**Background**

Tape libraries in data centres run day and night. A robot feeds half-inch, single-reel cartridges to rows of drives from inside; technicians work from the aisle behind them. We need a tape drive module in a hot-swap canister, so that a failed drive can be changed while the library runs. We will build 20,000 a year. It is a premium product: reliability comes before price, but the cost of each piece still counts.

**Goals**

- Write at least 80 MB/s, reading back everything written. The tape runs at up to 6 m/s under 1 N and wanders no more than 0.2 mm at the head.
- Have the tape threaded within 8 s of the robot's push.
- Stop a cartridge that comes in the wrong way round before it is fully in.
- Swap without tools; unlocking takes one hand and at most 30 N.
- At the repair bench, free the drive from its canister with at most 10 screws, and recover a cartridge without power.

**Constraints**

- At most 540 mm long, 220 mm wide, 110 mm high and 6 kg.
- Bay, from its centre line and floor: free from 97 mm left to 79 mm right. The upright docking connector, 62 mm long with 40 contacts, is centred 89.5 mm right and 39 mm up, and may sit 0.5 mm off. Two fixed catches hang at the aisle end, 195 mm apart.
- Cartridge: 125 x 109 x 24.5 mm, tape 12.65 mm wide, leader pin behind a sprung door at a cut corner. The robot presents it flat, centred 2 mm right and 65 mm up, within 0.5 mm, and pushes with up to 30 N.
- The technician may pull with 100 N.
- Aisle face: two duplex LC ports (IEC 61754-20, 4 Gb/s, 850 nm) and five status lights.
- Supply 12 V, at most 55 W running and 75 W at peak. Air enters at the robot's end and leaves at the aisle, at most 20 K warmer.

## Design

## What the robot, the technician and the tape ask

- The robot's 30 N tries to push the module out into the aisle, so the lock has to hold against it.
- The technician's 100 N goes through the handle and its screws.
- Tape at 6 m/s and 1 N takes 6 W. An 8 W motor on each reel covers that power, and no capstan is needed.
- I estimate 46 W in all when running, and 65 W at peak. At a 20 K rise, 46 W needs 46 / (1.2 x 1005 x 20) = 1.9 l/s of air.

## Where the second reel goes

| Layout | Size at the limits | Verdict |
|---|---|---|
| Reels side by side | 109 + 96 = 205 mm wide; the bay leaves 176 | does not fit |
| Take-up reel above the cartridge | adds 17.5 mm to a 96 mm stack: 113.5 mm; limit 110 | too high, and the tape must climb |
| Reels in line | 483 mm long; limit 540 | chosen |

One die-cast deck carries both reels, the tape path and the loader on one set of datums. The drive is a closed unit in a sheet-steel cradle, held by four side screws. Four more hold the canister's rear cover.

## Locking with one hand

Separate latches left and right would need both hands, with none left to pull. One lever spans the module instead, with a horned hook at each end. The bay's catches lay the horns down on the way in, and a spring stands them up again. Pressing the bar's front edge down frees both.

The robot's push turns the lever's tail against the end wall. With 30 N at the horn tips, 9.3 mm above the axis, the 5.5 mm tail sees 51 N. Its 7.2 x 2.6 mm root is bent to 51 x 3.6 / 8.1 = 23 MPa if it bears over its full width. The spring's slot leaves it only 2.5 mm of wall; that strip alone would see 65 MPa.

The handle's shelf, 3 mm thick and 41 mm deep, sees about 4 MPa at 100 N. The pull lies nearer the lower screws, which take 36 N each.

## Setting the cartridge down with one motor

The cartridge must go 24 mm in, then 6 mm down on to a toothed clutch. A cam slider with slanted slots does both: it pushes the tray's pins along L-shaped slots in fixed guides. The tray goes 1 mm past the seat, so its leaf springs can press the cartridge on four deck pads; drawn just touching it, they must be formed lower.

| Slider drive | Push from a 125 N mm motor through 66:17 gears |
|---|---|
| Rack on the large gear | 485 / 26.4 = 18 N throughout |
| Crank of 21.5 mm, swinging 150° | 23 N in mid-stroke, 87 N at the ends, before friction |

I estimate a need of 15 N. The crank wins because it pushes harder where the cartridge leaves the clutch magnet. The same geometry lets the worm gearbox hold the robot's push: 30 N at the slider is only 43 N mm at the pinion at either end. In mid-stroke it is 166 N mm, above the motor's 125: the buyer must say whether the robot lets go first, or the gearbox must be stronger.

A finger on the tray runs in the cartridge's side groove and opens its door. Any other way round, the cartridge butts on it 64 mm short.

## Carrying the leader pin round the corner

The way from the cartridge round the rollers to the take-up reel lies between 34 and 82 mm from the threader's pivot. A single rigid arm has one radius and cannot follow it. A belt could, but needs a pulley at every bend. An arm of 53 mm with a link of 30 mm reaches from 23 to 83 mm, and a slotted track plate steers it. The leader block snaps on to the leader pin and ends up as part of the take-up hub.

At 60 rev/min, the loader's 150° takes 1.6 s and the arm's 304° takes 3.3 s.

## Keeping the tape level

Four flanged rollers guide the tape, the inner two 19 mm either side of the head. Their flanges stand 12.8 mm apart, which leaves the tape 0.15 mm. Each post's ground collar stands on a milled deck pad and sets the height.

A stepper and lead screw move the head carriage 9 mm between data bands; a voice coil on two flexures follows the tape within ±0.15 mm. The head has two modules of 16 channels, so one reads back what the other writes.

## Air under the deck, not over the tape

The drive cover's rear wall closes the back of the tape space. A foam baffle seals the drive to the canister, so the blower draws through the bezel, over the main board and out at the grille. The blower gives 10.4 l/s in free air, five times the need, which leaves room for the duct's resistance.

## Materials and processes at 20,000 a year

| Pieces | Material | Process and what it asks |
|---|---|---|
| Cradle, covers, tray, slider, guides, link | galvanised steel DX51D, 1 or 1.5 mm | progressive die; one thickness each, collars for threads |
| Handle, bezel, connector housing, light block, guide block | PC-ABS V0 | moulded; even walls, draft, cored bosses |
| Locking lever | PA6-GF30 V0 | moulded |
| Deck | aluminium A380 | die-cast; pads milled and holes finished afterwards |
| Loader gear, threader arm, leader block | acetal | precision moulded |
| Clutch, take-up reel and flange, track plate | PBT-GF30 | moulded; reel hub then turned true |
| Carriage, head beam | PPS-GF40 | moulded |
| Pinions | steel 42CrMo4 | metal injection moulded |
| Rollers | aluminium 6061-T6 | turned; bore and tread in one chucking |
| Roller posts, threader pin | stainless 304 | headed; post seats ground |
| Leaves, flexures, side spring | stainless strip 301 | stamped |

**Bought:** reel motors with absolute encoders, worm gear motors, stepper, head, voice coil, bearings, blower, LC adapters, docking connector with 1.5 mm of float, sensors, screws.

## Order of assembly

1. Cradle: lights, LC adapters, interface board, docking connector, lever, then the handle, which traps the lever.
2. Deck: pins and pillars, motors, clutch, rollers, head carriage, sensors, loader, take-up reel, threader.
3. Main board, bottom cover, drive cover, baffle, bezel.
4. Drive into the cradle, four screws; rear cover with blower, four screws.

## Check against the brief

| Target | Verdict |
|---|---|
| 540 x 220 x 110 mm | met: 483 x 199 x 96 |
| 6 kg | met on the estimate of 5.0 kg |
| Bay width, catches | met: 0.5 mm free on the right, 1 mm at the guide block on the left, where the side spring just reaches the bay's wall; horns meet both catches |
| Docking 0.5 mm off | to be tested; the connector floats 1.5 mm |
| 80 MB/s with read-back | to be tested |
| 6 m/s at 1 N | to be tested: 6 W of 8 W, but the same motor must give 48 N mm on a full reel and 2,600 rev/min on an empty one; its torque curve has to cover both |
| Wander 0.2 mm | to be tested; 0.15 mm play plus height errors |
| Threaded in 8 s | met by calculation: 4.9 s |
| Wrong way round | met: stops 64 mm short |
| Robot 0.5 mm off | to be tested: the mouth leaves 0.6 mm each side at its narrowest, but the tray only 0.3 mm, so the cartridge must shift 0.2 mm to enter, and climb up to 0.75 mm on to the tray's floor, which needs a flared front edge |
| Robot's push 30 N | not shown: 23 to 65 MPa in the lever's tail, 43 N mm at the worm but 166 N mm in mid-stroke |
| Unlocking 30 N | to be tested |
| Swap without tools | met: lever, LC plugs and docking connector work by hand |
| Pull 100 N | met in the shelf; to be tested in the screw threads and, if pulled while locked, in the lever's tail (about 75 MPa, but 215 MPa on the 2.5 mm strip, so it needs a second tail) |
| 10 screws | met: 8 |
| Recovery without power | to be tested: supply reel and loader turn from below, but the threader's wheel is hard to reach |
| Ports and lights | met: two and five |
| 55 W running, 75 W peak, 20 K | to be tested; 46 W and 65 W estimated |
| Day and night, swap while running | not shown: work out bearing, gear and blower life; test hot plugging |
| Cost | not costed |

**Weak spots still open:**

- The cartridge mouth has no door and the deck has four cable windows, so the blower can draw some dusty air past the tape, and there is no brush to clean the head. Door, window seals and brush must be added.
- The threader's hand wheel lies under the drive cover and below the track plate, so a full recovery means opening the drive and reaching in under the plate. Both need a hole above the wheel.
- The lever has its tail on one side only; the other horn's load twists the bar. The right cheek needs a tail too, with no slot behind it.
- The holes opposite the take-up reel's gate make up only about half of what the gate removes from each flange. They must grow from 14 to about 20 mm, and running at 2,600 rev/min must be tested.

design.py (build123d, millimetres) builds the pieces and their assembly, and ends with product, the parts list, where each made piece names the folder of its shop programs. Its other words: bodies: what moves as one, the first standing still; joins: how the copies of a body hold; joints: a tree, each at 0 in the pose drawn; flexible: thin and springy; stops: copies that meet at the end of a range; loops: pins that close a linkage; couples: gears, screws, belts and cables; followers: pushed along until they touch; springs: their two ends; cables: drawn only; order: each copy with the way it comes from, and how far; show: about six seconds of the product at work; stands: false if it is held, hung or bolted down; mounted: what a wall, door or bench holds; pushed: stays until it is moved on; bends: pressed aside as the other moves; part_of: the larger machine; yearly: how many are made in a year; spec: the ratings, loads, sizes and flows of such a product; tools: tool points with their payload; tolerances: datums, sizes and fits that matter, by piece. Part 1 of 3:

FILE: design.py
"""Half-inch cartridge tape drive in a hot-swap canister. The service end faces -y, the cartridge mouth +y."""
from functools import cache, partial
from math import acos, atan2, cos, degrees, dist, hypot, radians, sin, tan

from build123d import *


THIN, THICK = 1.0, 1.5  # steel sheet
WALL, DRAFT = 2.2, 0.6  # mouldings
M3, M3_CLEAR, M2, M2_CLEAR = 3.0, 3.4, 2.0, 2.4


def polar(r, angle, about=(0, 0)):
    return about[0] + r * cos(radians(angle)), about[1] + r * sin(radians(angle))


def bearing_of(a, b):
    return degrees(atan2(b[1] - a[1], b[0] - a[0]))


# Canister
CRADLE_X, CRADLE_END, FLOOR_Z, WALL_TOP, TOP_Z = 78.5, 388, 3, 71, 96
COVER_X, LIP_X, SEAM_Y, TONGUE_END = 75, 64, 164, 184
END_X, END_TOP, EAR_X, EAR_Z, EAR_SCREW = 80, 94, 99.5, (9, 77), (85.5, 43.5)
GRILLE, GRILLE_PITCH, GRILLE_HOLE = (21.5, 76), 11, 9.4
BRIDGES, BRIDGE = [(-18, 88.5), (55, 88.5)], (11, 4, 2)
LIGHTS, LIGHT_Z, LENS = [0.5 + 11 * k for k in range(5)], 48.5, 5
PORTS, PORT_Z, PORT = (-52, -34), 20, (13, 9.6)
COVER_SCREWS, COVER_SCREW_Z = (42, 154), 63
MOUNTS, MOUNT_Z, MOUNT_DIMPLE = (292, 373), 28, (9, 3)
BLOCK_Y, BLOCK_SCREWS, BLOCK_FOOT = 312, (13, 65), 2.5
STRIP_SCREWS, STRIP_Z, STRIP = (260, 274), 24, 0.6
BLOWER, BLOWER_Z, BLOWER_EARS, FAN_SCREW = (2, 52.3), 60, [(-36, 38), (38, 36)], 5
CARD, CARD_Z, BOARD = (-20, 64, 2.2, 118), FLOOR_Z + 8, 1.6
CARD_SCREWS = [(x, y) for x in (-14, 58) for y in (20, 112)]
DOCK_X, DOCK_Y, DOCK_Z, DOCK_AT = 87.5, 14.7, 44, (-2, -2)
DOCK_WIRES, LAMP_Y = (82, (60, 62.5, 65)), 4.4
DOCK_LOCKS, DOCK_LOCK, HOUSING_PEGS, HOUSING_PEG = (-28.5, 28.5), 2.5, [(76.8, 14), (76.8, 50)], 2

# Handle and lever
CHEEK_X, CHEEK_W, CHEEK_TOP, NOSE_Y, SHELF_Z, PANEL_Y = 72.5, 13, 94, -44, 41, -7
HANDLE_SCREW_Z, HANDLE_SEAT = 71.5, -16.5
HANDLE_LOW_Z, HANDLE_LOW_X = 15, 70
LEVER_Y, LEVER_Z, JOURNAL, RELEASE = -5.5, 83.7, 10.5, 80
TAIL_X, TAIL_LONG, TAIL_THICK, EYE_Z, ANCHOR_Y = -71, 5.5, 2.6, 87.2, 24

# Drive
DRIVE_X, DRIVE_REAR, DRIVE_FRONT, DRIVE_TOP, DRIVE_BOTTOM, BEZEL_FRONT = 74, 165, 416, 95, 7, 431
LANCES, LANCE = [(-43, 400, -65), (9, 323, -52), (8, 227, -40)], (21, 14)
DIMPLES, DIMPLE = [(-24, 362), (65, 345)], (5, 1.5)
TAB, TAB_Z = (14, 408), 90.6
LID_SCREWS, BEZEL_SCREWS, DUCT_X, DUCT_Z, BAFFLE = (-67, 67), (-45, 45), 58, 27.5, 3
DECK_X, DECK_REAR, DECK_Z, DECK_PLATE, DECK_DRAFT = DRIVE_X - THIN, DRIVE_REAR - 2.5, 38, 3, 1.0
MAIN, MAIN_Z, PAN_DIMPLE = (-67, 67, 168, 411), 11, (8, 3)
MAIN_SCREWS = [(x, y) for x in (-62, 62) for y in (182, 276, 404)]
CHIPS, CHIP, OPTICS = [(-40, 300), (4, 303)], (23, 2.2), (-46, -28)

# Cartridge: its leader pin stands between floor and roof, behind a door that slides on an arc across the cut corner
CARTRIDGE, CORNER, SKIN, BAY_X, BAY_REAR, SEAT_Z = (109, 125, 24.5), (14, 28), 2, 2, 298, 50
LEADER_PIN_AT, DOOR_AT, DOOR_R, DOOR_OPEN, DOOR_SWING = (-41.6, 310.8), (28.7, 345), 80, 165.3, 27
DATUMS, DATUM_D, REAR_PADS = [(-33, 304), (48, 304)], 4, [(BAY_X + s * 26, 404) for s in (-1, 1)]

# Loader
SIDE_PLAY, OVERTRAVEL, DROP, RAMP, LOADER_REAR = 0.3, 1, 7, 17.5, 323
TAPE_Z, TRAY_X, TRAY_Z = SEAT_Z + CARTRIDGE[2] / 2, CARTRIDGE[0] / 2 + SIDE_PLAY + THIN, SEAT_Z - OVERTRAVEL
SLIDER_X, SLIDER_Z = TRAY_X + SIDE_PLAY + THIN, 46
GUIDE_X, LIP_Z = SLIDER_X + SIDE_PLAY, SEAT_Z + CARTRIDGE[2] + 2.5
PIN, PIN_SLOT, TRAY_PINS, TRAY_PIN_Z, SLIDER_PINS, SLIDER_PIN_Z = 4, 4.3, (346, 379), 66, (329, 367), 56
GUIDE_SCREWS, GUIDE_SCREW_X = (332, 390), 66
LEAF_Y, LEAF_X, LEAF, FINGER_Y, FINGER_Z, FINGER = 384, 48, 0.4, 362.5, 53.5, 5
MODULE, GEAR_TEETH, PINION_TEETH, FACE, GEAR_RISE = 0.8, 66, 17, 3.5, 2
MESH, RATIO = MODULE * (GEAR_TEETH + PINION_TEETH) / 2, GEAR_TEETH / PINION_TEETH
CRANK_AT, CRANK, CRANK_D, SWING, SHOE, SHOE_Z = (BAY_X, 312), 21.5, 6, 75, 9.5, 44.2
STROKE, LOADER_MOTOR = 2 * CRANK * sin(radians(SWING)), (CRANK_AT[0] + MESH, CRANK_AT[1])
# A cartridge is in the tray, the loader is home, the write-protect window is open, the leader block is parked
SENSORS, READER = {"cartridge": (55, 323), "home": (42, 284), "protect": (51, 404), "parked": (-65, 315)}, (-50, 402)

# Tape path: the tape wraps the four rollers by at least 16, 25, 50 and 27 degrees
SUPPLY, TAKE_UP, REEL_D, HUB_D, TAPE_GAP = (BAY_X, 366), (24, 247), 96, 44, 13.5
MOTOR_Z, SHAFT, SHAFT_TOP, MOTOR_BOLTS, GEARBOX_BOLTS, STEPPER_BOLTS = DECK_Z - DECK_PLATE, 6, 46, 15, 6.5, 10
CARRIAGE_AT, HEAD_TURN, ROLLER_AHEAD, ROLLER_ASIDE, WRAP = (-17.5, 214.5), 38, 20, 19, 1.1
ROLLER_D, ROLLER_LONG, ROLLER_GAP, ROLLER_RIM, ROLLER_FLARE = 12, 16, 12.8, 1.5, 0.6
BEARING, BEARING_FLANGE, ROLLER_BORE, POST_FOOT, POST_BOSS_Z, PRESS_HOLE = (3, 7, 3), (8.1, 0.8), 7.02, 37, 46, 2.98
CARRIAGE_HALF, HEAD_TRAVEL, FINE, FLEXURE, SPAN, BEAM = 10, 4.5, 0.15, 0.15, 17.5, (6, 18)
FLEXURE_PEGS, FLEXURE_PEG, HEAD_SEAT, COIL_GAP = (-4.3, 4.3), 1.5, 0.3, 0.4
HEAD_REACH = ROLLER_AHEAD + ROLLER_D / 2 + ROLLER_ASIDE * tan(radians(WRAP))


def by_carriage(u, v):
    """A place on the deck: u from the carriage's post away from the tape, v along the tape toward the cartridge."""
    return polar(v, HEAD_TURN + 90, polar(u, HEAD_TURN, CARRIAGE_AT))


ROLLERS = [(-50, 241), by_carriage(-ROLLER_AHEAD, ROLLER_ASIDE), by_carriage(-ROLLER_AHEAD, -ROLLER_ASIDE), (-2, 187)]
GUIDE_ROD, LEAD_SCREW = by_carriage(0, -CARRIAGE_HALF), by_carriage(0, CARRIAGE_HALF)

# Threader: the link pulls within 40 degrees of the track
TRACK_Z, RIB_Z, PILLAR, PILLARS = 83.5, 81.6, 35, [(-52, 171), (52, 171), (-66, 303), (66, 303), (-27, 276), (-36, 234)]
ARM_AT, ARM, LINK, LINK_RISE, PINION_BEARING = (-12, 226), 53, 30, 0.05, 92
TRACK_W, GROOVE_W, LEADER_W, STUD, HOOK_AT, HOOK_SLANT, KNEE, PARKED_TURN = 4.7, 4.9, 8, 12, (-18.2, 1.9), 50, (-44.8, 305), -64
TRACK_BENDS, TRACK_TOP, TRACK_SEAT = [(-67.5, 226.5, 42), (-26, 169, 27), (18, 175, 27)], TRACK_Z + WALL, TRACK_Z - 0.3
TAPER, POCKET = 5, PIN + 0.2
HOME = polar(4.3, bearing_of(KNEE, TRACK_BENDS[0]), KNEE)
TRACK = [HOME, *TRACK_BENDS, TAKE_UP]
PARKING = [polar(6, 164, polar(6, 114, KNEE)), (*polar(6, 114, KNEE), 8), (*KNEE, 2.6)]  # swings the block off the leader pin
THREADER_MOTOR, GATE_TURN = polar(MESH, PINION_BEARING, ARM_AT), bearing_of(TAKE_UP, TRACK_BENDS[-1])
SLEEVE = 2 * (TRACK_Z - HEAD_TRAVEL - TAPE_Z)


def arm_angle(block):
    """Where the threader arm points when the leader block stands there."""
    reach = dist(ARM_AT, block)
    return bearing_of(ARM_AT, block) + degrees(acos((reach**2 + ARM**2 - LINK**2) / (2 * reach * ARM)))


ARM_HOME, ARM_SWEEP = arm_angle(HOME), (arm_angle(TAKE_UP) - arm_angle(HOME)) % 360
ELBOW = polar(ARM, ARM_HOME, ARM_AT)
MOTOR_SCREWS = [polar(MOTOR_BOLTS, 90 + 120 * k, at) for at in (SUPPLY, TAKE_UP) for k in range(3)]
LOADER_SCREWS, THREADER_SCREWS = [[polar(GEARBOX_BOLTS, a, at) for a in (90, 270)] for at in (LOADER_MOTOR, THREADER_MOTOR)]
STEPPER_SCREWS = [by_carriage(0, CARRIAGE_HALF + s * STEPPER_BOLTS) for s in (-1, 1)]
GUIDE_FEET = [(BAY_X + s * GUIDE_SCREW_X, y) for s in (-1, 1) for y in GUIDE_SCREWS]
SENSOR_SCREWS = [*SENSORS.values(), READER]
# Without power, a hex key rewinds the supply reel and a blade turns the loader motor's wheel, both from below
RESCUE_HOLES, RESCUE_HOLE = [SUPPLY, polar(31, 90, LOADER_MOTOR)], 6.4


# Sketches and features


def level(z):
    return Plane.XY.offset(z)


def across(y):
    """Sketches in x and z; depths run toward the service end."""
    return Plane.XZ.offset(-y)


def side(x):
    return Plane.YZ.offset(x)


def facing(at, way):
    return Plane(at, z_dir=way)


def run(corners, close=False):
    """Lines from corner to corner; a corner's third number is its radius."""
    points, stops = [Vector(*c[:2]) for c in corners], []
    with BuildLine() as line:
        for k, (at, corner) in enumerate(zip(points, corners)):
            if sum(corner[2:]):
                back, on = (points[k - 1] - at).normalized(), (points[(k + 1) % len(points)] - at).normalized()
                reach = corner[2] / tan(acos(back.dot(on)) / 2)
                TangentArc(at + back * reach, at + on * reach, tangent=-back)
                stops += [at + back * reach, at + on * reach]
            else:
                stops += [at, at]
        for a, b in zip(stops[1::2], stops[2::2] + stops[:close]):
            Line(a, b)
    return line.edges()


def outline(*corners):
    with BuildSketch() as sketch:
        make_face(run(corners, close=True))
    return sketch.sketch


def box(u0, u1, v0, v1, r=0):
    return outline((u0, v0, r), (u1, v0, r), (u1, v1, r), (u0, v1, r))


def windows(w, h, points, r=0):
    with BuildSketch() as sketch, Locations(*points):
        add(box(-w / 2, w / 2, -h / 2, h / 2, r))
    return sketch.sketch


def discs(d, points=((0, 0),)):
    with BuildSketch() as sketch, Locations(*points):
        Circle(d / 2)
    return sketch.sketch


def band(points, width, r=0, ends=False):
    """A strip of even width along a line, with bends of radius r unless a point has its own; ends: rounded off."""
    with BuildSketch() as sketch:
        trace(run([points[0], *[(*p, r)[:3] for p in points[1:-1]], points[-1]]), width)
        if ends:
            add(discs(width, (points[0], points[-1])))
    return sketch.sketch


def pad(plane, sketch, depth, draft=0, mode=Mode.ADD):
    """Extrudes a sketch from a plane; with draft it narrows away from that plane."""
    solid = extrude(sketch, abs(depth), dir=(0, 0, 1), taper=draft, mode=Mode.PRIVATE)
    add(plane.location * (solid if depth > 0 else solid.mirror()), mode=mode)


cut = partial(pad, mode=Mode.SUBTRACT)
trim = partial(pad, mode=Mode.INTERSECT)


def turned(*corners, mode=Mode.ADD):
    revolve(Plane.XZ * outline(*corners), Axis.Z, mode=mode)


def folded(plane, points, t, width, r=None):
    """Sheet of thickness t, folded along its middle line with an inside radius r, or t."""
    pad(plane, band(points, t, (r or t) + t / 2), width)


def emboss(face, size, t, hole=0):
    d, h = size
    pad(face, discs(d + 2 * h), h, 45)
    cut(face.offset(-t), discs(d + 2 * h), h, 45)
    if hole:
        cut(face.offset(h), discs(hole), -t)


def collar(face, t, h=1.0):
    """An extruded hole, tapped M3."""
    pad(face, discs(M3 + t), h)
    cut(face.offset(h), discs(M3), -h - t)


def flatted(d, flat):
    with BuildSketch() as sketch:
        Circle(d / 2)
        split(bisect_by=side(flat), keep=Keep.BOTTOM)
    return sketch.sketch


@cache
def teeth(count):
    """Involute spur teeth of 20 degrees, with 0.15 module of backlash in the pair."""
    pitch = MODULE * count / 2
    base, tip, root = pitch * cos(radians(20)), pitch + MODULE, pitch - 1.25 * MODULE
    involute = lambda r: degrees(tan(acos(base / r)) - acos(base / r))
    half = lambda r: 90 / count - degrees(0.04 * MODULE / pitch) + involute(pitch) - involute(max(r, base))
    with BuildSketch() as sketch:
        with BuildLine():
            for a in [360 * k / count for k in range(count)]:
                for s in (-1, 1):
                    ThreePointArc(*[polar(r, a + s * half(r)) for r in (max(base, root), pitch, tip)])
                    if base > root:
                        Line(polar(root, a + s * half(root)), polar(base, a + s * half(base)))
                Line(polar(tip, a - half(tip)), polar(tip, a + half(tip)))
                Line(polar(root, a + half(root)), polar(root, a + 360 / count - half(root)))
        make_face()
    return sketch.sketch


# Canister


def make_cradle():
    mid, floor, inner = CRADLE_X - THICK / 2, FLOOR_Z + THICK / 2, CRADLE_X - THICK
    foot, (low, high), (length, width, rise) = CRADLE_X - 5.5, EAR_Z, BRIDGE
    with BuildPart() as part:
        folded(across(6), [(-mid, WALL_TOP), (-mid, floor), (mid, floor), (mid, WALL_TOP)], THICK, 6 - CRADLE_END)
        cut(level(0), outline((foot, 0), (EAR_X, 0), (EAR_X, 26), (foot, 26, 1)), TOP_Z)
        cut(side(-EAR_X), outline((CRADLE_END - 4, WALL_TOP), (CRADLE_END, WALL_TOP), (CRADLE_END, WALL_TOP - 4)), 2 * EAR_X)
        pad(side(-CRADLE_X), box(THICK + 0.3, 7, low, WALL_TOP, 0.8), THICK)  # shuts the corner
        folded(side(-foot), [(8, floor), (THICK / 2, floor), (THICK / 2, low)], THICK, 2 * foot)
        pad(across(THICK), outline((-END_X, low, 2), (EAR_X, low, 3), (EAR_X, high, 3), (END_X, high, 1), (END_X, TOP_Z - 0.5, 3), (-END_X, TOP_Z - 0.5, 3)), THICK)
        cut(across(THICK), box(-LIP_X - 0.5, LIP_X + 0.5, END_TOP, TOP_Z + 2, 0.8), THICK)
        cut(across(THICK), windows(GRILLE_HOLE, GRILLE_HOLE, [(GRILLE[0] + GRILLE_PITCH * i, GRILLE[1] + GRILLE_PITCH * j) for i in range(-2, 3) for j in (-1, 0, 1)], 0.5), THICK)
        cut(across(THICK), discs(LENS + 0.5, [(x, LIGHT_Z) for x in LIGHTS]), THICK)
        cut(across(THICK), windows(*PORT, [(x, PORT_Z) for x in PORTS]), THICK)
        cut(across(THICK), discs(M3_CLEAR, [EAR_SCREW]), THICK)
        cut(across(THICK), discs(2.9, [(s * HANDLE_LOW_X, HANDLE_LOW_Z) for s in (-1, 1)]), THICK)
        cut(across(THICK), discs(HOUSING_PEG + 0.1, HOUSING_PEGS), THICK)
        cut(across(THICK), windows(5.2, 8, [(TAIL_X, EYE_Z + 1)], 1), THICK)  # for the lever's spring
        for x, z in BRIDGES:
            arch = outline((x - length / 2, 0), (x - length / 2 + rise, -rise), (x + length / 2 - rise, -rise), (x + length / 2, 0))
            pad(level(z - width / 2), arch, width)
            cut(level(z - width / 2), arch.moved(Pos(0, THICK)), width)
        # The spring's anchor
        folded(across(ANCHOR_Y - 2.5), [(-mid, WALL_TOP - 2), (-mid, EYE_Z - 3), (TAIL_X + 4, EYE_Z - 3)], THICK, -7.5)
        cut(level(WALL_TOP), discs(2, [(TAIL_X + 0.5, ANCHOR_Y + 1)]), EYE_Z - WALL_TOP)
        for s in (-1, 1):
            collar(facing((s * CHEEK_X, THICK, HANDLE_SCREW_Z), (0, 1, 0)), THICK)
            for y in MOUNTS:
                emboss(facing((s * inner, y, MOUNT_Z), (-s, 0, 0)), MOUNT_DIMPLE, THICK, M3_CLEAR)
            for y in COVER_SCREWS:
                with Locations(facing((s * CRADLE_X, y, COVER_SCREW_Z), (s, 0, 0))):
                    CounterSinkHole(M3_CLEAR / 2, 2.8, THICK, 90)
        for y, z in [(y, STRIP_Z) for y in STRIP_SCREWS] + [(BLOCK_Y, z) for z in BLOCK_SCREWS]:
            collar(facing((-inner, y, z), (1, 0, 0)), THICK)
        cut(level(FLOOR_Z), discs(4.2, CARD_SCREWS), THICK)
    return part.part


def make_rear_cover():
    mid, top, step = COVER_X - THIN / 2, TOP_Z - THIN / 2, CRADLE_X - THICK - THIN / 2
    skirt = [(step, 55), (step, 73), (mid, 75), (mid, top)]
    with BuildPart() as part:
        folded(across(2), skirt + [(-x, z) for x, z in skirt[::-1]], THIN, 2 - SEAM_Y)
        cut(side(70), outline((0, 50), (26, 50), (26, 87.5, 1), (0, 87.5)), 10)
        cut(side(-70), box(ANCHOR_Y - 5, ANCHOR_Y + 6, 50, EYE_Z - 1.5, 1), -10)  # for the spring's anchor
        pad(level(TOP_Z), outline((-71, SEAM_Y), (71, SEAM_Y), (71, TONGUE_END, 1), (-71, TONGUE_END, 1)), -THIN)
        folded(side(-LIP_X), [(3, top), (-0.7, top), (-0.7, 92.3)], THIN, 2 * LIP_X)
        cut(level(TOP_Z), windows(6, 2.5, [(s * 67.5, SEAM_Y - 4) for s in (-1, 1)], 0.5), -THIN)
        for s in (-1, 1):
            for y in COVER_SCREWS:
                collar(facing((s * (step - THIN / 2), y, COVER_SCREW_Z), (-s, 0, 0)), THIN)
    return part.part


def make_blower_bracket():
    x, y = BLOWER
    half = [(61, TOP_Z - 1.5 * THIN), (50, TOP_Z - 1.5 * THIN), (50, BLOWER_Z - THIN / 2)]
    with BuildPart() as part:
        folded(across(10), [(x - u, z) for u, z in half] + [(x + u, z) for u, z in half[::-1]], THIN, -90)
        cut(level(BLOWER_Z), discs(72, [BLOWER]), -THIN)
        cut(level(BLOWER_Z), discs(FAN_SCREW + 0.5, [(x + u, y + v) for u, v in BLOWER_EARS]), -THIN)
    return part.part


@cache
def cheek(s, inset=0.0):
    """The outside of one cheek of the handle, or the room inside it."""
    x, half, lean = s * CHEEK_X, CHEEK_W / 2 - inset, -NOSE_Y * tan(radians(DRAFT))
    profile = outline((5, -0.1), (-11, 0.15, 3), (NOSE_Y, 27, 3), (NOSE_Y + 0.5, 35, 6), (-12, CHEEK_TOP, 3), (5, CHEEK_TOP + 0.25))
    with BuildPart() as part:
        pad(side(x - CHEEK_W), offset(profile, -inset, mode=Mode.PRIVATE) if inset else profile, 2 * CHEEK_W)
        trim(level(-1), outline((x - half, 0), (x + half, 0), (x + half - lean, NOSE_Y), (x - half + lean, NOSE_Y)), TOP_Z)
        if not inset:
            fillet([e for e in part.edges() if e.center().Y < -1 and e.bounding_box().size.X < 1], 0.8)
    return part.part


def handle_rooms():
    """What is hollowed out from behind: the finger room under the shelf, and the back of the port panel."""
    inner = CHEEK_X - CHEEK_W / 2
    with BuildPart() as part:
        pad(across(0), box(-inner - 0.85, inner + 0.85, 26, SHELF_Z - 2.7), 36, DRAFT)
        for x0, x1 in ((-inner - 0.5, -28), (60, inner + 0.5)):
            pad(across(0), box(x0, x1, SHELF_Z + 1, 75.3), -PANEL_Y - WALL, DRAFT)
    return part.part


def cheek_room(s):
    """The hollow of a cheek, less the webs for its screws; the lever's seat and two slots open from it."""
    x, seat = s * CHEEK_X, JOURNAL / 2 + 0.25
    stop = LEVER_Y - TAIL_LONG * sin(radians(RELEASE)) - (LEVER_Y + TAIL_THICK) * cos(radians(RELEASE))  # where the released lever's tail arrives
    with BuildPart() as part:
        add(cheek(s, WALL))
        cut(across(-50), box(x - 7, x + 7, HANDLE_SCREW_Z - 6.2, HANDLE_SCREW_Z + 6.2), -53 - HANDLE_SEAT, DRAFT)
        cut(across(-20), box(x - 7, x + 7, LEVER_Z + 2.9, LEVER_Z + 5.1), -20 - stop, DRAFT)
        cut(across(-20), box(x - 7, x + 7, HANDLE_SCREW_Z - 3.3, HANDLE_SCREW_Z + 3.3), -20, DRAFT)
        cut(across(-30), discs(5.8, [(s * HANDLE_LOW_X, HANDLE_LOW_Z)]), -30, 0.5)
        pad(side(x - 8), outline((1, LEVER_Z - seat - 0.1), (LEVER_Y - seat, LEVER_Z - seat, seat - 0.1), (LEVER_Y - seat, LEVER_Z + seat, seat - 0.1), (1, LEVER_Z + seat + 0.1)), 16)
        for z in (45.5, 51.8):
            pad(side(x - s * 8), outline((1, z - 1.5), (-24, z - 1.2, 1.1), (-24, z + 1.2, 1.1), (1, z + 1.5)), s * 6)
        add(cheek(s), mode=Mode.INTERSECT)
    return part.part

def make_handle():
    inner, bar = CHEEK_X - CHEEK_W / 2 + 1, NOSE_Y + 1
    screws, low_screws = [[(-x, z), (x, z)] for x, z in ((CHEEK_X, HANDLE_SCREW_Z), (HANDLE_LOW_X, HANDLE_LOW_Z))]
    with BuildPart() as part:
        # Port panel, with a narrow window and one for the grille and lights
        pad(across(0), box(-inner, inner, SHELF_Z - 1, 77.5), -PANEL_Y, DRAFT)
        cut(across(PANEL_Y), box(-25.8, -10.5, 42.6, LEVER_Z, 1.5), PANEL_Y, DRAFT)
        cut(across(PANEL_Y), box(-6.2, 57.8, 42.6, LEVER_Z, 1.5), PANEL_Y, DRAFT)
        # Shelf and ribbed bar
        pad(side(-inner), outline((0, SHELF_Z + 0.3), (-41.5, SHELF_Z - 0.2, 0.8), (-41.5, 37.7), (-38.5, 37.6), (-38.5, 35.9), (bar, 35.8, 0.5),
                                  (bar, 27.6, 0.5), (-35, 27.5), (-35, 37.8), (0, 37.8)), 2 * inner)
        cut(across(bar), windows(2 * inner, 1.4, [(0, 30), (0, 33.3)]), -4.5, DRAFT)
        add([cheek(-1), cheek(1)])
        add([cheek_room(-1), cheek_room(1)], mode=Mode.SUBTRACT)
        add(handle_rooms(), mode=Mode.SUBTRACT)
        cut(across(-30), discs(8.3, screws), -30 - HANDLE_SEAT, DRAFT)
        cut(across(0), discs(M3_CLEAR + 0.3, screws), -HANDLE_SEAT, DRAFT)
        cut(across(0), discs(2.05, low_screws), 11, 0.5)
    return part.part


def make_lever():
    """About its own axis, x. Each hook's horn stands behind a catch that hangs above the connector housing's way: a pull presses
    the tail on the end wall, and pushing in, or a thumb on the bar's front edge, lays the horns down toward the aisle."""
    inner, outer = CHEEK_X - CHEEK_W / 2, CHEEK_X + CHEEK_W / 2
    with BuildPart() as part:
        pad(side(0), outline((-5.3, -1.85, 0.5), (0, -2), (4, -1.85, 0.5), (4, 1.85, 0.5), (0, 2), (-5.3, 1.85, 0.5)), inner - 5)
        pad(side(inner - 6), discs(JOURNAL), 8)
        cut(across(JOURNAL / 2), box(inner - 4.3, inner + 0.3, -3, 3), 8, 1)  # cored from behind
        pad(side(inner + 1), outline((-4.7, -1.85), (0, -2), (4.7, -1.85), (4.7, 1.85), (0, 2), (-4.7, 1.85)), CHEEK_W - 2)
        pad(side(outer - 2), discs(JOURNAL), 3.5)
        with BuildPart():
            pad(across(3), outline((outer + 1.4, -3.5), (92, -3.5, 6), (EAR_X, -4.5, 1), (EAR_X, 9.3, 1.5), (96, 9.3, 1), (94, 4.3, 3.5),
                                   (87, 4.3, 4), (83.5, 8.8, 1), (outer + 1.4, 8.8, 0.8)), 6)
            with BuildSketch(side(outer)), Locations((0, 2.2)):
                Ellipse(2.25, 8.2)
            extrude(amount=25, mode=Mode.INTERSECT)
        mirror(about=Plane.YZ)
        # The tail takes the spring and is the stop both ways
        pad(across(-LEVER_Y), box(-CHEEK_X - 3.6, -CHEEK_X + 3.6, 0, TAIL_LONG), TAIL_THICK)
        cut(across(-LEVER_Y), discs(1.5, [(TAIL_X, EYE_Z - LEVER_Z)]), TAIL_THICK)
    return part.part


def make_light_block():
    """The middle lens locates it; the other holes are a little long."""
    with BuildPart() as part:
        pad(across(0), box(LIGHTS[0] - 5, LIGHTS[-1] + 5, LIGHT_Z - 5.3, LIGHT_Z + 5.8, 1), 3, 1)
        for x in LIGHTS:
            cut(across(0), discs(LENS + 0.1, [(x, LIGHT_Z)]) if x == LIGHTS[2] else band([(x - 0.2, LIGHT_Z), (x + 0.2, LIGHT_Z)], LENS + 0.1, ends=True), 3)
    return part.part


def make_light_pipe():
    """Five lenses; each has a leg down to its lamp, with a mirror face at the top."""
    with BuildPart() as part:
        pad(across(0.1), discs(LENS, [(x, LIGHT_Z) for x in LIGHTS]), 3.3)
        chamfer(part.edges().group_by(Axis.Y)[0], 0.4)
        pad(across(THICK), discs(LENS + 0.3, [(x, LIGHT_Z) for x in LIGHTS]), THICK - 0.1, 3)
        pad(across(THICK), box(LIGHTS[0] - 4, LIGHTS[-1] + 4, LIGHT_Z - 4, LIGHT_Z + 3.5, 1), -1.5)
        with BuildPart():
            pad(across(THICK), windows(4, 37, [(x, LIGHT_Z - 15.5) for x in LIGHTS]), -4.5, 1)
            cut(side(-10), outline((THICK + 1, LIGHT_Z + 3), (THICK + 7, LIGHT_Z + 3), (THICK + 7, LIGHT_Z - 3)), 70)
    return part.part


HOUSING, HOUSING_WINGS = (75.7, EAR_X, 2, 84.2), [(16.5, 35), (57, 71)]


def make_connector_housing():
    x0, x1, z0, z1 = HOUSING
    back, seat, barb = across(THICK), DOCK_Y - THICK, DOCK_Y + BOARD + 0.2
    with BuildPart() as part:
        pad(back, box(x0, x1, z0, z1), -22.5, DRAFT)
        cut(back, box(x0 + WALL, x1 - WALL, z0 + WALL, z1 - WALL), -22.5, DRAFT)
        cut(across(30), box(x0 + 3.6, 92, z1 - 3, z1 + 1), 30, DRAFT)
        with BuildPart(mode=Mode.SUBTRACT):
            pad(across(DOCK_Y), box(x0 + 4.3, x1 + 1, z0 - 1, z1 + 1), -12)
            cut(across(DOCK_Y), box(x0, 92, z0 - 1, z0 + 3), -2.5)
            for low, high in HOUSING_WINGS:
                cut(across(DOCK_Y), box(x1 - 4, x1 + 2, low, high), -5.3, DRAFT)
        cut(back, box(x1 - 4, x1 + 1, 39.5, 48), -9, DRAFT)
        cut(back, box(91, x1 + 1, EAR_Z[1], z1 + 1), -3)
        cut(back, box(x0 - 1, x0 + 3, 54, 70), -6, DRAFT)  # for the cable
        pad(across(DOCK_Y), box(x0 + 1, x1 - 1, 38, 49.5), WALL)
        pad(across(DOCK_Y), discs(6.2, [EAR_SCREW]), seat, DRAFT)
        cut(back, discs(2.4, [EAR_SCREW]), -11.5, 0.5)
        pad(back, discs(HOUSING_PEG, HOUSING_PEGS), THICK - 0.2)  # locate it in the end wall
        for low, high in HOUSING_WINGS:  # barbs that keep the board when it is unplugged
            for x, s in ((x0 + WALL, 1), (x1 - WALL, -1)):
                pad(level(low + 2), outline((x - s * 0.5, barb), (x + s * 1.1, barb), (x + s * 1.1, barb + 0.6), (x - s * 0.5, barb + 3.3)), high - low - 4)
    return part.part


def make_dock_board():
    """Lies flat; in the canister its x points to -x and its y up."""
    with BuildPart() as part:
        pad(level(0), outline((-9.45, -39.2, 1), (9.25, -39.2, 1), (9.25, 37.4), (6.6, 37.4, 1), (6.6, 39.8), (-9.45, 39.8, 1)), BOARD)
        cut(level(0), discs(DOCK_LOCK, [(DOCK_AT[0], DOCK_AT[1] + v) for v in DOCK_LOCKS]), BOARD)
    return part.part


def flat_board(size, screws):
    with BuildPart() as part:
        pad(level(0), box(*size, 2), BOARD)
        cut(level(0), discs(3.2, screws), BOARD)
    return part.part


def make_interface_board():
    return flat_board(CARD, CARD_SCREWS)


def make_guide_block():
    """Stands on z = 0; its y points up the cradle's wall."""
    middle = sum(BLOCK_SCREWS) / 2
    with BuildPart() as part:
        pad(level(0), box(-11, 11, BLOCK_SCREWS[0] - 5, BLOCK_SCREWS[1] + 5, 3), BLOCK_FOOT, 1)
        pad(level(BLOCK_FOOT), box(-6.5, 6.5, middle - 21, middle + 21, 2), 15, 1)
        chamfer(part.edges().group_by(Axis.Z)[-1], 1)
        fillet(part.faces().filter_by(Plane.XY).sort_by(Axis.Z)[1].inner_wires()[0].edges(), 0.8)
        cut(level(0), box(-4.2, 4.2, middle - 18.7, middle + 18.7, 1), 15, 1)
        cut(level(0), discs(M3_CLEAR, [(0, z) for z in BLOCK_SCREWS]), BLOCK_FOOT)
    return part.part


def make_side_spring():
    """A bow that leads the canister into its bay and wipes on the bay's wall; its far end slides on the cradle."""
    x = -CRADLE_X - STRIP / 2
    with BuildPart() as part:
        folded(level(STRIP_Z - 11), [(x, STRIP_SCREWS[1] + 6), (x, STRIP_SCREWS[0] - 10), (x - 18, 215), (x, 85), (x, 70)], STRIP, 22, 4)
        cut(side(-CRADLE_X), discs(M3_CLEAR, [(y, STRIP_Z) for y in STRIP_SCREWS]), -STRIP)
    return part.part


# Drive housing


def make_drive_cover():
    mid, top, (length, width), (x, y) = DRIVE_X - THIN / 2, DRIVE_TOP - THIN / 2, LANCE, TAB
    with BuildPart() as part:
        folded(across(DRIVE_REAR), [(-mid, 22), (-mid, top), (mid, top), (mid, 22)], THIN, DRIVE_REAR - DRIVE_FRONT)
        # The rear wall shuts the tape path, so that the air runs under the deck
        folded(side(-71), [(DRIVE_REAR + 2, top), (DECK_REAR - THIN / 2, top), (DECK_REAR - THIN / 2, DRIVE_BOTTOM + THIN + 0.2)], THIN, 142)
        cut(across(DECK_REAR), box(-DUCT_X, DUCT_X, 0, DUCT_Z, 2), THIN)
        cut(across(DECK_REAR), discs(M3_CLEAR, [(u, MOUNT_Z) for u in LID_SCREWS]), THIN)
        cut(side(-80), discs(M3_CLEAR, [(v, MOUNT_Z) for v in MOUNTS] + [(174, 75)]), 160)
        for d, at in ((8, (31.5, 208)), (7, (-21, 249)), (4, (-3, 304))):
            cut(level(DRIVE_TOP), discs(d, [at]), -THIN)
        for at in DIMPLES:
            emboss(facing((*at, DRIVE_TOP - THIN), (0, 0, -1)), DIMPLE, THIN)
        for u, v, turn in LANCES:
            way = polar(1, turn)
            cut(Plane((u, v, DRIVE_TOP), (*way, 0), (0, 0, 1)), windows(length, width, [(0, 0)], 0.6), -THIN)
            tab = [(length / 2 + 1, 0), (length / 2 - 2, 0), (2 - length / 2, -2)]
            folded(Plane((u, v, top), (*way, 0), (way[1], -way[0], 0)).offset(2 - width / 2), tab, THIN, width - 4)
        cut(level(DRIVE_TOP), box(x - 7, x + 7, y - 10, DRIVE_FRONT + 2, 0.6), -THIN)
        folded(side(x - 5.5), [(y - 11, top), (y - 7.5, top), (y - 7.5, TAB_Z - THIN / 2), (y + 6, TAB_Z - THIN / 2)], THIN, 11)
        collar(facing((x, y, TAB_Z - THIN), (0, 0, -1)), THIN)
    return part.part


def make_air_baffle():
    """Stuck on the drive's rear wall and pressed against the canister all round, so that the blower draws through the duct alone."""
    inner, grip = CRADLE_X - THICK, 0.5
    half = [(inner + grip, FLOOR_Z + THICK - grip, 2), (inner + grip, 54), (inner - THIN + grip, 55), (inner - THIN + grip, 72.5), (DRIVE_X + grip, 74.5), (DRIVE_X + grip, DRIVE_TOP + grip, 1.5)]
    with BuildPart() as part:
        pad(across(DECK_REAR - THIN), outline(*half, *[(-x, *rest) for x, *rest in half[::-1]]), BAFFLE)
        cut(across(DECK_REAR - THIN), box(1 - DUCT_X, DUCT_X - 1, DRIVE_BOTTOM + THIN, DUCT_Z, 2), BAFFLE)
        cut(across(DECK_REAR - THIN), discs(7, [(x, MOUNT_Z) for x in LID_SCREWS]), BAFFLE)
    return part.part


def make_bottom_cover():
    with BuildPart() as part:
        pad(level(DRIVE_BOTTOM), box(-72.5, 72.5, DECK_REAR - THIN, DRIVE_FRONT - 1, 3), THIN)
        cut(level(DRIVE_BOTTOM), discs(RESCUE_HOLE, RESCUE_HOLES), THIN)
        for at in MAIN_SCREWS:
            emboss(facing((*at, DRIVE_BOTTOM + THIN), (0, 0, 1)), PAN_DIMPLE, THIN, M3_CLEAR)
    return part.part


def bezel_body(inset=0.0):
    """The bezel's outside, or the room inside it."""
    x, top, i = DRIVE_X - inset, DRIVE_TOP - inset, inset
    left, right, groove = TAB[0] - 4.5 - i, TAB[0] + 4.5 + i, TAB_Z + WALL - i
    with BuildPart() as part:
        rim = outline((-x, DRIVE_BOTTOM + i, 1), (x, DRIVE_BOTTOM + i, 1), (x, top, 1), (right, top), (right, groove), (left, groove), (left, top), (-x, top, 1))
        pad(across(DRIVE_FRONT), rim, DRIVE_FRONT - BEZEL_FRONT + i, DRAFT)
        pad(across(DRIVE_FRONT), box(58.5 + i, x, 66 + i, top, 1), DRIVE_FRONT - BEZEL_FRONT - 8 + i, DRAFT)
    return part.part


def make_bezel():
    front, (x, y) = across(BEZEL_FRONT), TAB
    with BuildPart() as part:
        add(bezel_body())
        add(bezel_body(WALL), mode=Mode.SUBTRACT)
        cut(front, windows(CARTRIDGE[0] + 3, CARTRIDGE[2] + 4, [(BAY_X, TAPE_Z + DROP - OVERTRAVEL)], 1.5), WALL, 22)
        cut(front, windows(4, 10, [(6.5 * k, 17) for k in range(-10, 11)], 1), WALL)
        cut(front, windows(4, 22, [(6.5 * k, 37) for k in range(-10, 11) if abs(abs(6.5 * k) - BEZEL_SCREWS[1]) > 8], 1), WALL)
        seats = [(u, MOUNT_Z) for u in BEZEL_SCREWS]
        pad(across(BEZEL_FRONT - WALL), discs(10.4, seats), BEZEL_FRONT - WALL - DRIVE_FRONT + 1, DRAFT)
        cut(front, discs(6.8, seats), BEZEL_FRONT - DRIVE_FRONT - 1.5, DRAFT)
        cut(front, discs(M3_CLEAR, seats), BEZEL_FRONT - DRIVE_FRONT + 1)
        pad(level(TAB_Z), outline((x - 6.6, DRIVE_FRONT), (x - 6.3, y - 5, 1), (x + 6.3, y - 5, 1), (x + 6.6, DRIVE_FRONT)), WALL)
        cut(level(TAB_Z), outline((x - 1.9, y - 6), (x + 1.9, y - 6), (x + 1.7, y + 1.7, 1.6), (x - 1.7, y + 1.7, 1.6)), WALL)
    return part.part


# Pads on the deck: height, diameter, places
DECK_PADS = [(POST_BOSS_Z, 7, ROLLERS), (RIB_Z - PILLAR, 7, PILLARS), (SEAT_Z, 7.5, DATUMS), (TAPE_Z - SLEEVE / 2 - HEAD_TRAVEL, 7, [GUIDE_ROD]), (SEAT_Z, 5, REAR_PADS)]
# Holes from above: finished diameter, work, height of the mouth, depth, places
DECK_HOLES = [(PRESS_HOLE, "ream", POST_BOSS_Z, POST_BOSS_Z - MOTOR_Z, ROLLERS), (PRESS_HOLE, "ream", SEAT_Z, SEAT_Z - MOTOR_Z, DATUMS),
              (PRESS_HOLE, "ream", DECK_PADS[3][0], DECK_PADS[3][0] - MOTOR_Z, [GUIDE_ROD]), (M3, "tap", RIB_Z - PILLAR, RIB_Z - PILLAR - MOTOR_Z, PILLARS),
              (M3, "tap", DECK_Z, 6, GUIDE_FEET + SENSOR_SCREWS + [CRANK_AT]), (M3_CLEAR, "drill", DECK_Z, DECK_PLATE, MOTOR_SCREWS),
              (M2_CLEAR, "drill", DECK_Z, DECK_PLATE, LOADER_SCREWS + STEPPER_SCREWS), (4.5, "drill", DECK_Z, DECK_PLATE, [LOADER_MOTOR, LEAD_SCREW]),
              (14, "bore", DECK_Z, DECK_PLATE, [SUPPLY, TAKE_UP])]
# Tapped holes from the sides and from below: mouth, way in
DECK_TAPS = [*[((s * DECK_X, y, MOUNT_Z), (-s, 0, 0)) for s in (-1, 1) for y in MOUNTS], *[((x, DECK_REAR, MOUNT_Z), (0, 1, 0)) for x in LID_SCREWS],
             *[((x, DRIVE_FRONT - 1, MOUNT_Z), (0, -1, 0)) for x in BEZEL_SCREWS], *[((*at, MAIN_Z + BOARD), (0, 0, 1)) for at in MAIN_SCREWS]]
DECK_TAP_DEPTH, CABLE_WINDOWS = 7, [(-30, 264, 28), (52, 348, 12), (-48, 350, 12), (19, 281, 12)]  # middle and width


def deck_casting(stock=0.0):
    rear, front, rim = DECK_REAR, DRIVE_FRONT - 1, DRIVE_BOTTOM + THIN + 0.2
    with BuildPart() as part:
        for z in (DECK_Z, rim):
            pad(level(MOUNT_Z), box(-DECK_X, DECK_X, rear, front, 3), z - MOUNT_Z, DECK_DRAFT)
        with BuildPart(mode=Mode.SUBTRACT):
            pad(level(rim), box(2.6 - DECK_X, DECK_X - 2.6, rear + 2.6, front - 2.6, 2), MOTOR_Z - rim, 1.5)
            for (x, y, z), way in DECK_TAPS:
                if way[2]:
                    cut(level(MOTOR_Z), discs(7.4, [(x, y)]), z - MOTOR_Z, 1.3)
                else:
                    cut(level(MOTOR_Z), windows(*[17 if w else 6.8 for w in way[:2]], [(x, y)], 2), z - 4 - MOTOR_Z, 1.5)
            cut(level(MOTOR_Z), discs(7, GUIDE_FEET + SENSOR_SCREWS + [CRANK_AT]), -3, 2)
        for y, z in ((rear - 1, DUCT_Z), (front - 5, MOUNT_Z - 4)):
            cut(across(y), outline((-DUCT_X, rim - 1), (DUCT_X, rim - 1), (DUCT_X - 2, z, 2), (2 - DUCT_X, z, 2)), -6)
        for z, d, places in DECK_PADS:
            pad(level(DECK_Z), discs(d, places), z + stock - DECK_Z, 1.5)
        under, top = part.faces().filter_by(Plane.XY).sort_by(SortBy.AREA)[-2:].sort_by(Axis.Z)
        fillet([*under.outer_wire().edges(), *[e for wire in top.inner_wires() for e in wire.edges()]], 0.6)
        for x, y, width in CABLE_WINDOWS:
            cut(level(DECK_Z), windows(width, 6, [(x, y)], 2), -DECK_PLATE, 3)
        cut(level(DECK_Z), discs(12.5, [SUPPLY, TAKE_UP]), -DECK_PLATE, 3)
    return part.part


def make_deck():
    with BuildPart() as part:
        add(deck_casting())
        for d, _, z, depth, places in DECK_HOLES:
            cut(level(z), discs(d, places), -depth)
        for at, way in DECK_TAPS:
            cut(facing(at, way), discs(M3), DECK_TAP_DEPTH)
    return part.part


def make_main_board():
    with BuildPart() as part:
        add(flat_board(MAIN, MAIN_SCREWS))
        cut(level(0), discs(RESCUE_HOLE, RESCUE_HOLES), BOARD)
        cut(level(0), discs(3, [polar(5.8, 270, MAIN_PLUGS["power"])]), BOARD)  # the peg of the Micro-Fit inlet
    return part.part


SINK, SINK_FINS = (36, 2, 16), [-17.4 + 4.35 * k for k in range(9)]


def make_heat_sink():
    width, base, height = SINK
    with BuildPart() as part:
        pad(across(width / 2), box(-width / 2, width / 2, 0, base), width)
        pad(across(width / 2), windows(1.2, height, [(x, height / 2) for x in SINK_FINS]), width)
    return part.part


# Loader, about the cartridge's middle plane x = 0; its pins and slots are greased


def make_tray():
    """Goes on down past the seat, so that its leaves press the cartridge on the deck's four pads."""
    mid, floor, lip = TRAY_X - THIN / 2, TRAY_Z - THIN / 2, LIP_Z + THIN / 2
    half = [(LEAF_X - 5, lip), (mid, lip), (mid, floor)]
    with BuildPart() as part:
        folded(across(LOADER_REAR), half + [(-x, z) for x, z in half[::-1]], THIN, -74)
        folded(side(-29), [(LOADER_REAR + 2, floor), (BAY_REAR - THIN / 2, floor), (BAY_REAR - THIN / 2, SEAT_Z + 10)], THIN, 58)
        cut(level(TRAY_Z), discs(50, [(0, SUPPLY[1])]), -THIN)
        cut(side(-60), discs(PIN, [(y, TRAY_PIN_Z) for y in TRAY_PINS]), 120)
        cut(level(LIP_Z), discs(2.1, [(s * LEAF_X, LEAF_Y) for s in (-1, 1)]), THIN)
        # The finger runs in the cartridge's side groove and opens its door; a cartridge that comes in any other way round butts on it
        cut(side(-TRAY_X), box(FINGER_Y - 7.5, FINGER_Y + 1.5, FINGER_Z - 1.8, FINGER_Z + FINGER + 2), THIN)
        folded(across(FINGER_Y), [(-mid, FINGER_Z - 2.2), (-mid, FINGER_Z), (THIN - TRAY_X + FINGER, FINGER_Z)], THIN, 6)
    return part.part


def make_leaf():
    """Holds the cartridge down; the origin lies on the tray's lip, in the rivet."""
    reach = SEAT_Z + CARTRIDGE[2] - LIP_Z + LEAF / 2
    with BuildPart() as part:
        folded(side(-5), [(5, -LEAF / 2), (-6, -LEAF / 2), (-30, reach), (-36, reach + 1.2)], LEAF, 10, 2)
        cut(level(0), discs(2.1), -LEAF)
    return part.part

def make_cam_slider():
    """Its floor passes between the deck's pads and round the clutch."""
    mid, floor, (x, y) = SLIDER_X - THIN / 2, SLIDER_Z + THIN / 2, polar(CRANK, -SWING, (0, CRANK_AT[1]))
    fork = [(14, 301, 4), (24, 318, 4), (24, 345, 4), (42, 355, 4), (42, 400)]
    with BuildPart() as part:
        folded(across(LOADER_REAR), [(-mid, 78), (-mid, floor), (mid, floor), (mid, 78)], THIN, -62)
        pad(level(SLIDER_Z), outline((-29, 282, 3), (33, 282, 3), (33, 311, 2), (44, 311, 2), (44, LOADER_REAR + 1), (-44, LOADER_REAR + 1), (-44, 311, 2), (-29, 311, 2)), THIN)
        cut(level(SLIDER_Z), outline(*fork, *[(-u, *rest) for u, *rest in fork[::-1]]), THIN)
        cut(level(SLIDER_Z), box(x - SHOE / 2 - 1, CRANK + SHOE / 2 + 1, y - SHOE / 2 - 0.1, y + SHOE / 2 + 0.1, 0.5), THIN)
        cut(side(-60), discs(PIN, [(v, SLIDER_PIN_Z) for v in SLIDER_PINS]), 120)
        for v in TRAY_PINS:
            cut(side(-60), band([(v + 0.05 * RAMP, TRAY_PIN_Z - 0.05 * DROP), (v - RAMP, TRAY_PIN_Z + DROP)], PIN_SLOT, ends=True), 120)
            cut(side(-60), box(v - RAMP - PIN_SLOT / 2, v - RAMP + PIN_SLOT / 2, TRAY_PIN_Z + DROP, 80), 120)
    return part.part


def make_crank_shoe():
    """Turns on the crank's pin, and bears on the slider's slot with its flat sides."""
    with BuildPart() as part:
        pad(level(SHOE_Z), windows(SHOE, SHOE + 3, [(0, 0)], 1), SLIDER_Z - 0.2 - SHOE_Z)
        pad(level(SLIDER_Z - 0.2), windows(SHOE, SHOE, [(0, 0)], 1), THIN + 0.8)
        cut(level(SHOE_Z), discs(CRANK_D + 0.2), 5)
    return part.part


def make_loader_guide(s):
    """The L-shaped slots lead the tray in and then down; the straight one carries the slider and stops it."""
    x, play, high = GUIDE_X + THICK / 2, (PIN_SLOT - PIN) / 2, TRAY_PIN_Z + DROP
    with BuildPart() as part:
        folded(across(LOADER_REAR), [(s * x, 79), (s * x, DECK_Z + THICK / 2), (s * (GUIDE_SCREW_X + 4.5), DECK_Z + THICK / 2)], THICK, -91)
        cut(level(DECK_Z), discs(M3_CLEAR, [(s * GUIDE_SCREW_X, y) for y in GUIDE_SCREWS]), THICK)
        for y in TRAY_PINS:
            cut(side(-70), band([(y, TRAY_PIN_Z - 1), (y, high), (y + STROKE - RAMP + 1, high)], PIN_SLOT, 3, True), 140)
        cut(side(-70), band([(SLIDER_PINS[0] + play, SLIDER_PIN_Z), (SLIDER_PINS[1] + STROKE - play, SLIDER_PIN_Z)], PIN_SLOT, ends=True), 140)
    return part.part


@cache
def gear_blank():
    """A main gear on its hub, which stands on z = 0."""
    with BuildPart() as part:
        pad(level(GEAR_RISE), teeth(GEAR_TEETH), FACE)
        cut(level(GEAR_RISE + FACE), discs(32), -1.2, 5)
        pad(level(0), discs(9), GEAR_RISE + FACE)
        cut(level(0), discs(PIN + 0.2), GEAR_RISE + FACE)
    return part.part


def make_loader_gear():
    with BuildPart() as part:
        add(gear_blank())
        pad(level(GEAR_RISE + FACE), discs(CRANK_D + 1.6, [(CRANK, 0)]), SHOE_Z - 0.05 - DECK_Z - GEAR_RISE - FACE)
        pad(level(GEAR_RISE + FACE), discs(CRANK_D, [(CRANK, 0)]), 4.1)
        cut(level(GEAR_RISE), discs(2.4, [(CRANK, 0)]), 6, 1)
    return part.part


def make_pinion():
    with BuildPart() as part:
        pad(level(0), teeth(PINION_TEETH), FACE)
        cut(level(0), flatted(3.06, 1.03), FACE)
    return part.part


SHOULDER = GEAR_RISE + FACE + 0.2


def shoulder_bolt(shoulder, thread_long):
    with BuildPart() as part:
        turned((0, -thread_long), (1.2, -thread_long), (M3 / 2, 0.3 - thread_long), (M3 / 2, -0.5), (1.15, -0.5), (1.15, 0), (PIN / 2, 0),
               (PIN / 2, shoulder), (3.5, shoulder), (3.5, shoulder + 1.8, 0.5), (0, shoulder + 1.8))
        cut(level(shoulder + 1.8), hexagon(2), -1.5)
    return part.part


def make_shoulder_screw():
    return shoulder_bolt(SHOULDER, 4)


def hexagon(flats):
    return outline(*[polar(flats / 2 / cos(radians(30)), 60 * k) for k in range(6)])


# Reels and rollers, about their own axes


def reel_boss(top):
    """Sits on a reel motor's flatted shaft, under one screw and its washer."""
    with BuildPart() as part:
        pad(level(SHAFT_TOP), discs(11), -5, 1)
        pad(level(SHAFT_TOP), discs(11), top - SHAFT_TOP, 1)
        cut(level(SHAFT_TOP), flatted(SHAFT + 0.05, 2.53), -5)
        cut(level(top), discs(7.5), SHAFT_TOP + 2 - top, 1)
        cut(level(SHAFT_TOP), discs(M3_CLEAR), 2)
    return part.part


def make_clutch():
    """Its teeth drive the cartridge's reel, and its boss lifts the reel's lock."""
    rim = SEAT_Z + 2
    with BuildPart() as part:
        with BuildSketch(side(18)):
            add(outline((-1.7, rim - 0.1), (1.7, rim - 0.1), (0.3, rim + 1.5), (-0.3, rim + 1.5)))
        tooth = extrude(amount=3.5, mode=Mode.PRIVATE)
        turned((5, SHAFT_TOP), (22, SHAFT_TOP), (21.9, rim), (17.9, rim), (17.8, SHAFT_TOP + 2), (5, SHAFT_TOP + 2))
        with PolarLocations(0, 30):
            add(tooth)
        add(reel_boss(SEAT_Z + 4))
    return part.part


FLANGE, GATE, GATE_END = 2, LEADER_W + 1.2, LEADER_W / 2 + 0.2
BALANCE_HOLE, BALANCE_HOLES = 14, [polar(35, s * 145) for s in (-1, 1)]  # in both flanges, against the gate
FLANGE_Z, HUB_FLOOR = TAPE_Z - TAPE_GAP / 2, SEAT_Z + 1


def gate():
    """The leader block's way into the reel, along x: a funnel in the flanges, and a slot in the hub, on whose end the block's nose seats."""
    half = [(REEL_D / 2 + 2, 11), (HUB_D / 2 + 0.6, GATE / 2 + 1.1, 1), (HUB_D / 2 - 1.4, GATE / 2, 1.5), (-GATE_END, GATE / 2, GATE / 2 - 0.2)]
    return outline(*half, *[(x, -y, *r) for x, y, *r in half[::-1]])


def hub_room(inset=0.0):
    with BuildSketch() as sketch:
        Circle(HUB_D / 2 - WALL - inset)
        add(band([(0, 0), (HUB_D, 0)], GATE + 2 * (WALL + inset), ends=True), mode=Mode.SUBTRACT)
        fillet(sketch.vertices().sort_by_distance((0, 0, 0))[-2:], 2.5 - inset)
    return sketch.sketch


def make_take_up_reel(stock=0.0):
    """The hub is moulded with stock and draft, and turned to a true cylinder."""
    top = FLANGE_Z + TAPE_GAP
    with BuildPart() as part:
        pad(level(FLANGE_Z), discs(REEL_D), -FLANGE)
        cut(level(FLANGE_Z), discs(BALANCE_HOLE, BALANCE_HOLES), -FLANGE)
        pad(level(FLANGE_Z), discs(HUB_D + 2 * stock), TAPE_GAP, DRAFT if stock else 0)
        pad(level(FLANGE_Z - FLANGE), discs(HUB_D), HUB_FLOOR - 2 - FLANGE_Z + FLANGE, 1)
        cut(level(top), hub_room(), HUB_FLOOR - top, DRAFT)
        cut(level(top), gate(), HUB_FLOOR - top, DRAFT)
        cut(level(HUB_FLOOR), discs(10), -2)
        add(reel_boss(HUB_FLOOR))
    return part.part


def make_reel_flange():
    with BuildPart() as part:
        pad(level(0), discs(REEL_D), FLANGE)
        cut(level(0), gate(), FLANGE)
        cut(level(0), discs(BALANCE_HOLE, BALANCE_HOLES), FLANGE)
        pad(level(0), hub_room(0.1), -2, 2)
        cut(level(-2), hub_room(1.3), 2)
    return part.part


GROOVES = [1.5 * k for k in range(-3, 4)]


def make_roller():
    """Its flanges flare, to lead the tape on to the tread."""
    r, gap, end = ROLLER_D / 2, ROLLER_GAP / 2, ROLLER_LONG / 2
    half = [(r, gap), (r + ROLLER_RIM, gap + ROLLER_FLARE), (r + ROLLER_RIM, end), (ROLLER_BORE / 2, end)]
    with BuildPart() as part:
        turned(*half, *[(u, -z) for u, z in half[::-1]])
        for z in GROOVES:
            turned((r - 0.2, z - 0.25), (r, z - 0.25), (r, z + 0.25), (r - 0.2, z + 0.25), mode=Mode.SUBTRACT)
    return part.part


POST_SHANK, POST_JOURNAL, POST_COLLAR, BEARING_END = 3.005, 2.98, 4.2, ROLLER_LONG / 2 + BEARING_FLANGE[1]


def make_roller_post():
    """Its collar, ground on both faces, stands on the deck and carries the lower bearing, which sets the tape's height; the upper one is glued under a preload of 3 N."""
    foot, seat, top = POST_FOOT - TAPE_Z, POST_BOSS_Z - TAPE_Z, BEARING_END + 0.5
    with BuildPart() as part:
        turned((0, foot), (1.2, foot), (POST_SHANK / 2, foot + 0.6), (POST_SHANK / 2, seat), (POST_COLLAR / 2, seat), (POST_COLLAR / 2, -BEARING_END),
               (POST_JOURNAL / 2, -BEARING_END), (POST_JOURNAL / 2, top - 0.4), (1.3, top), (0, top))
    return part.part
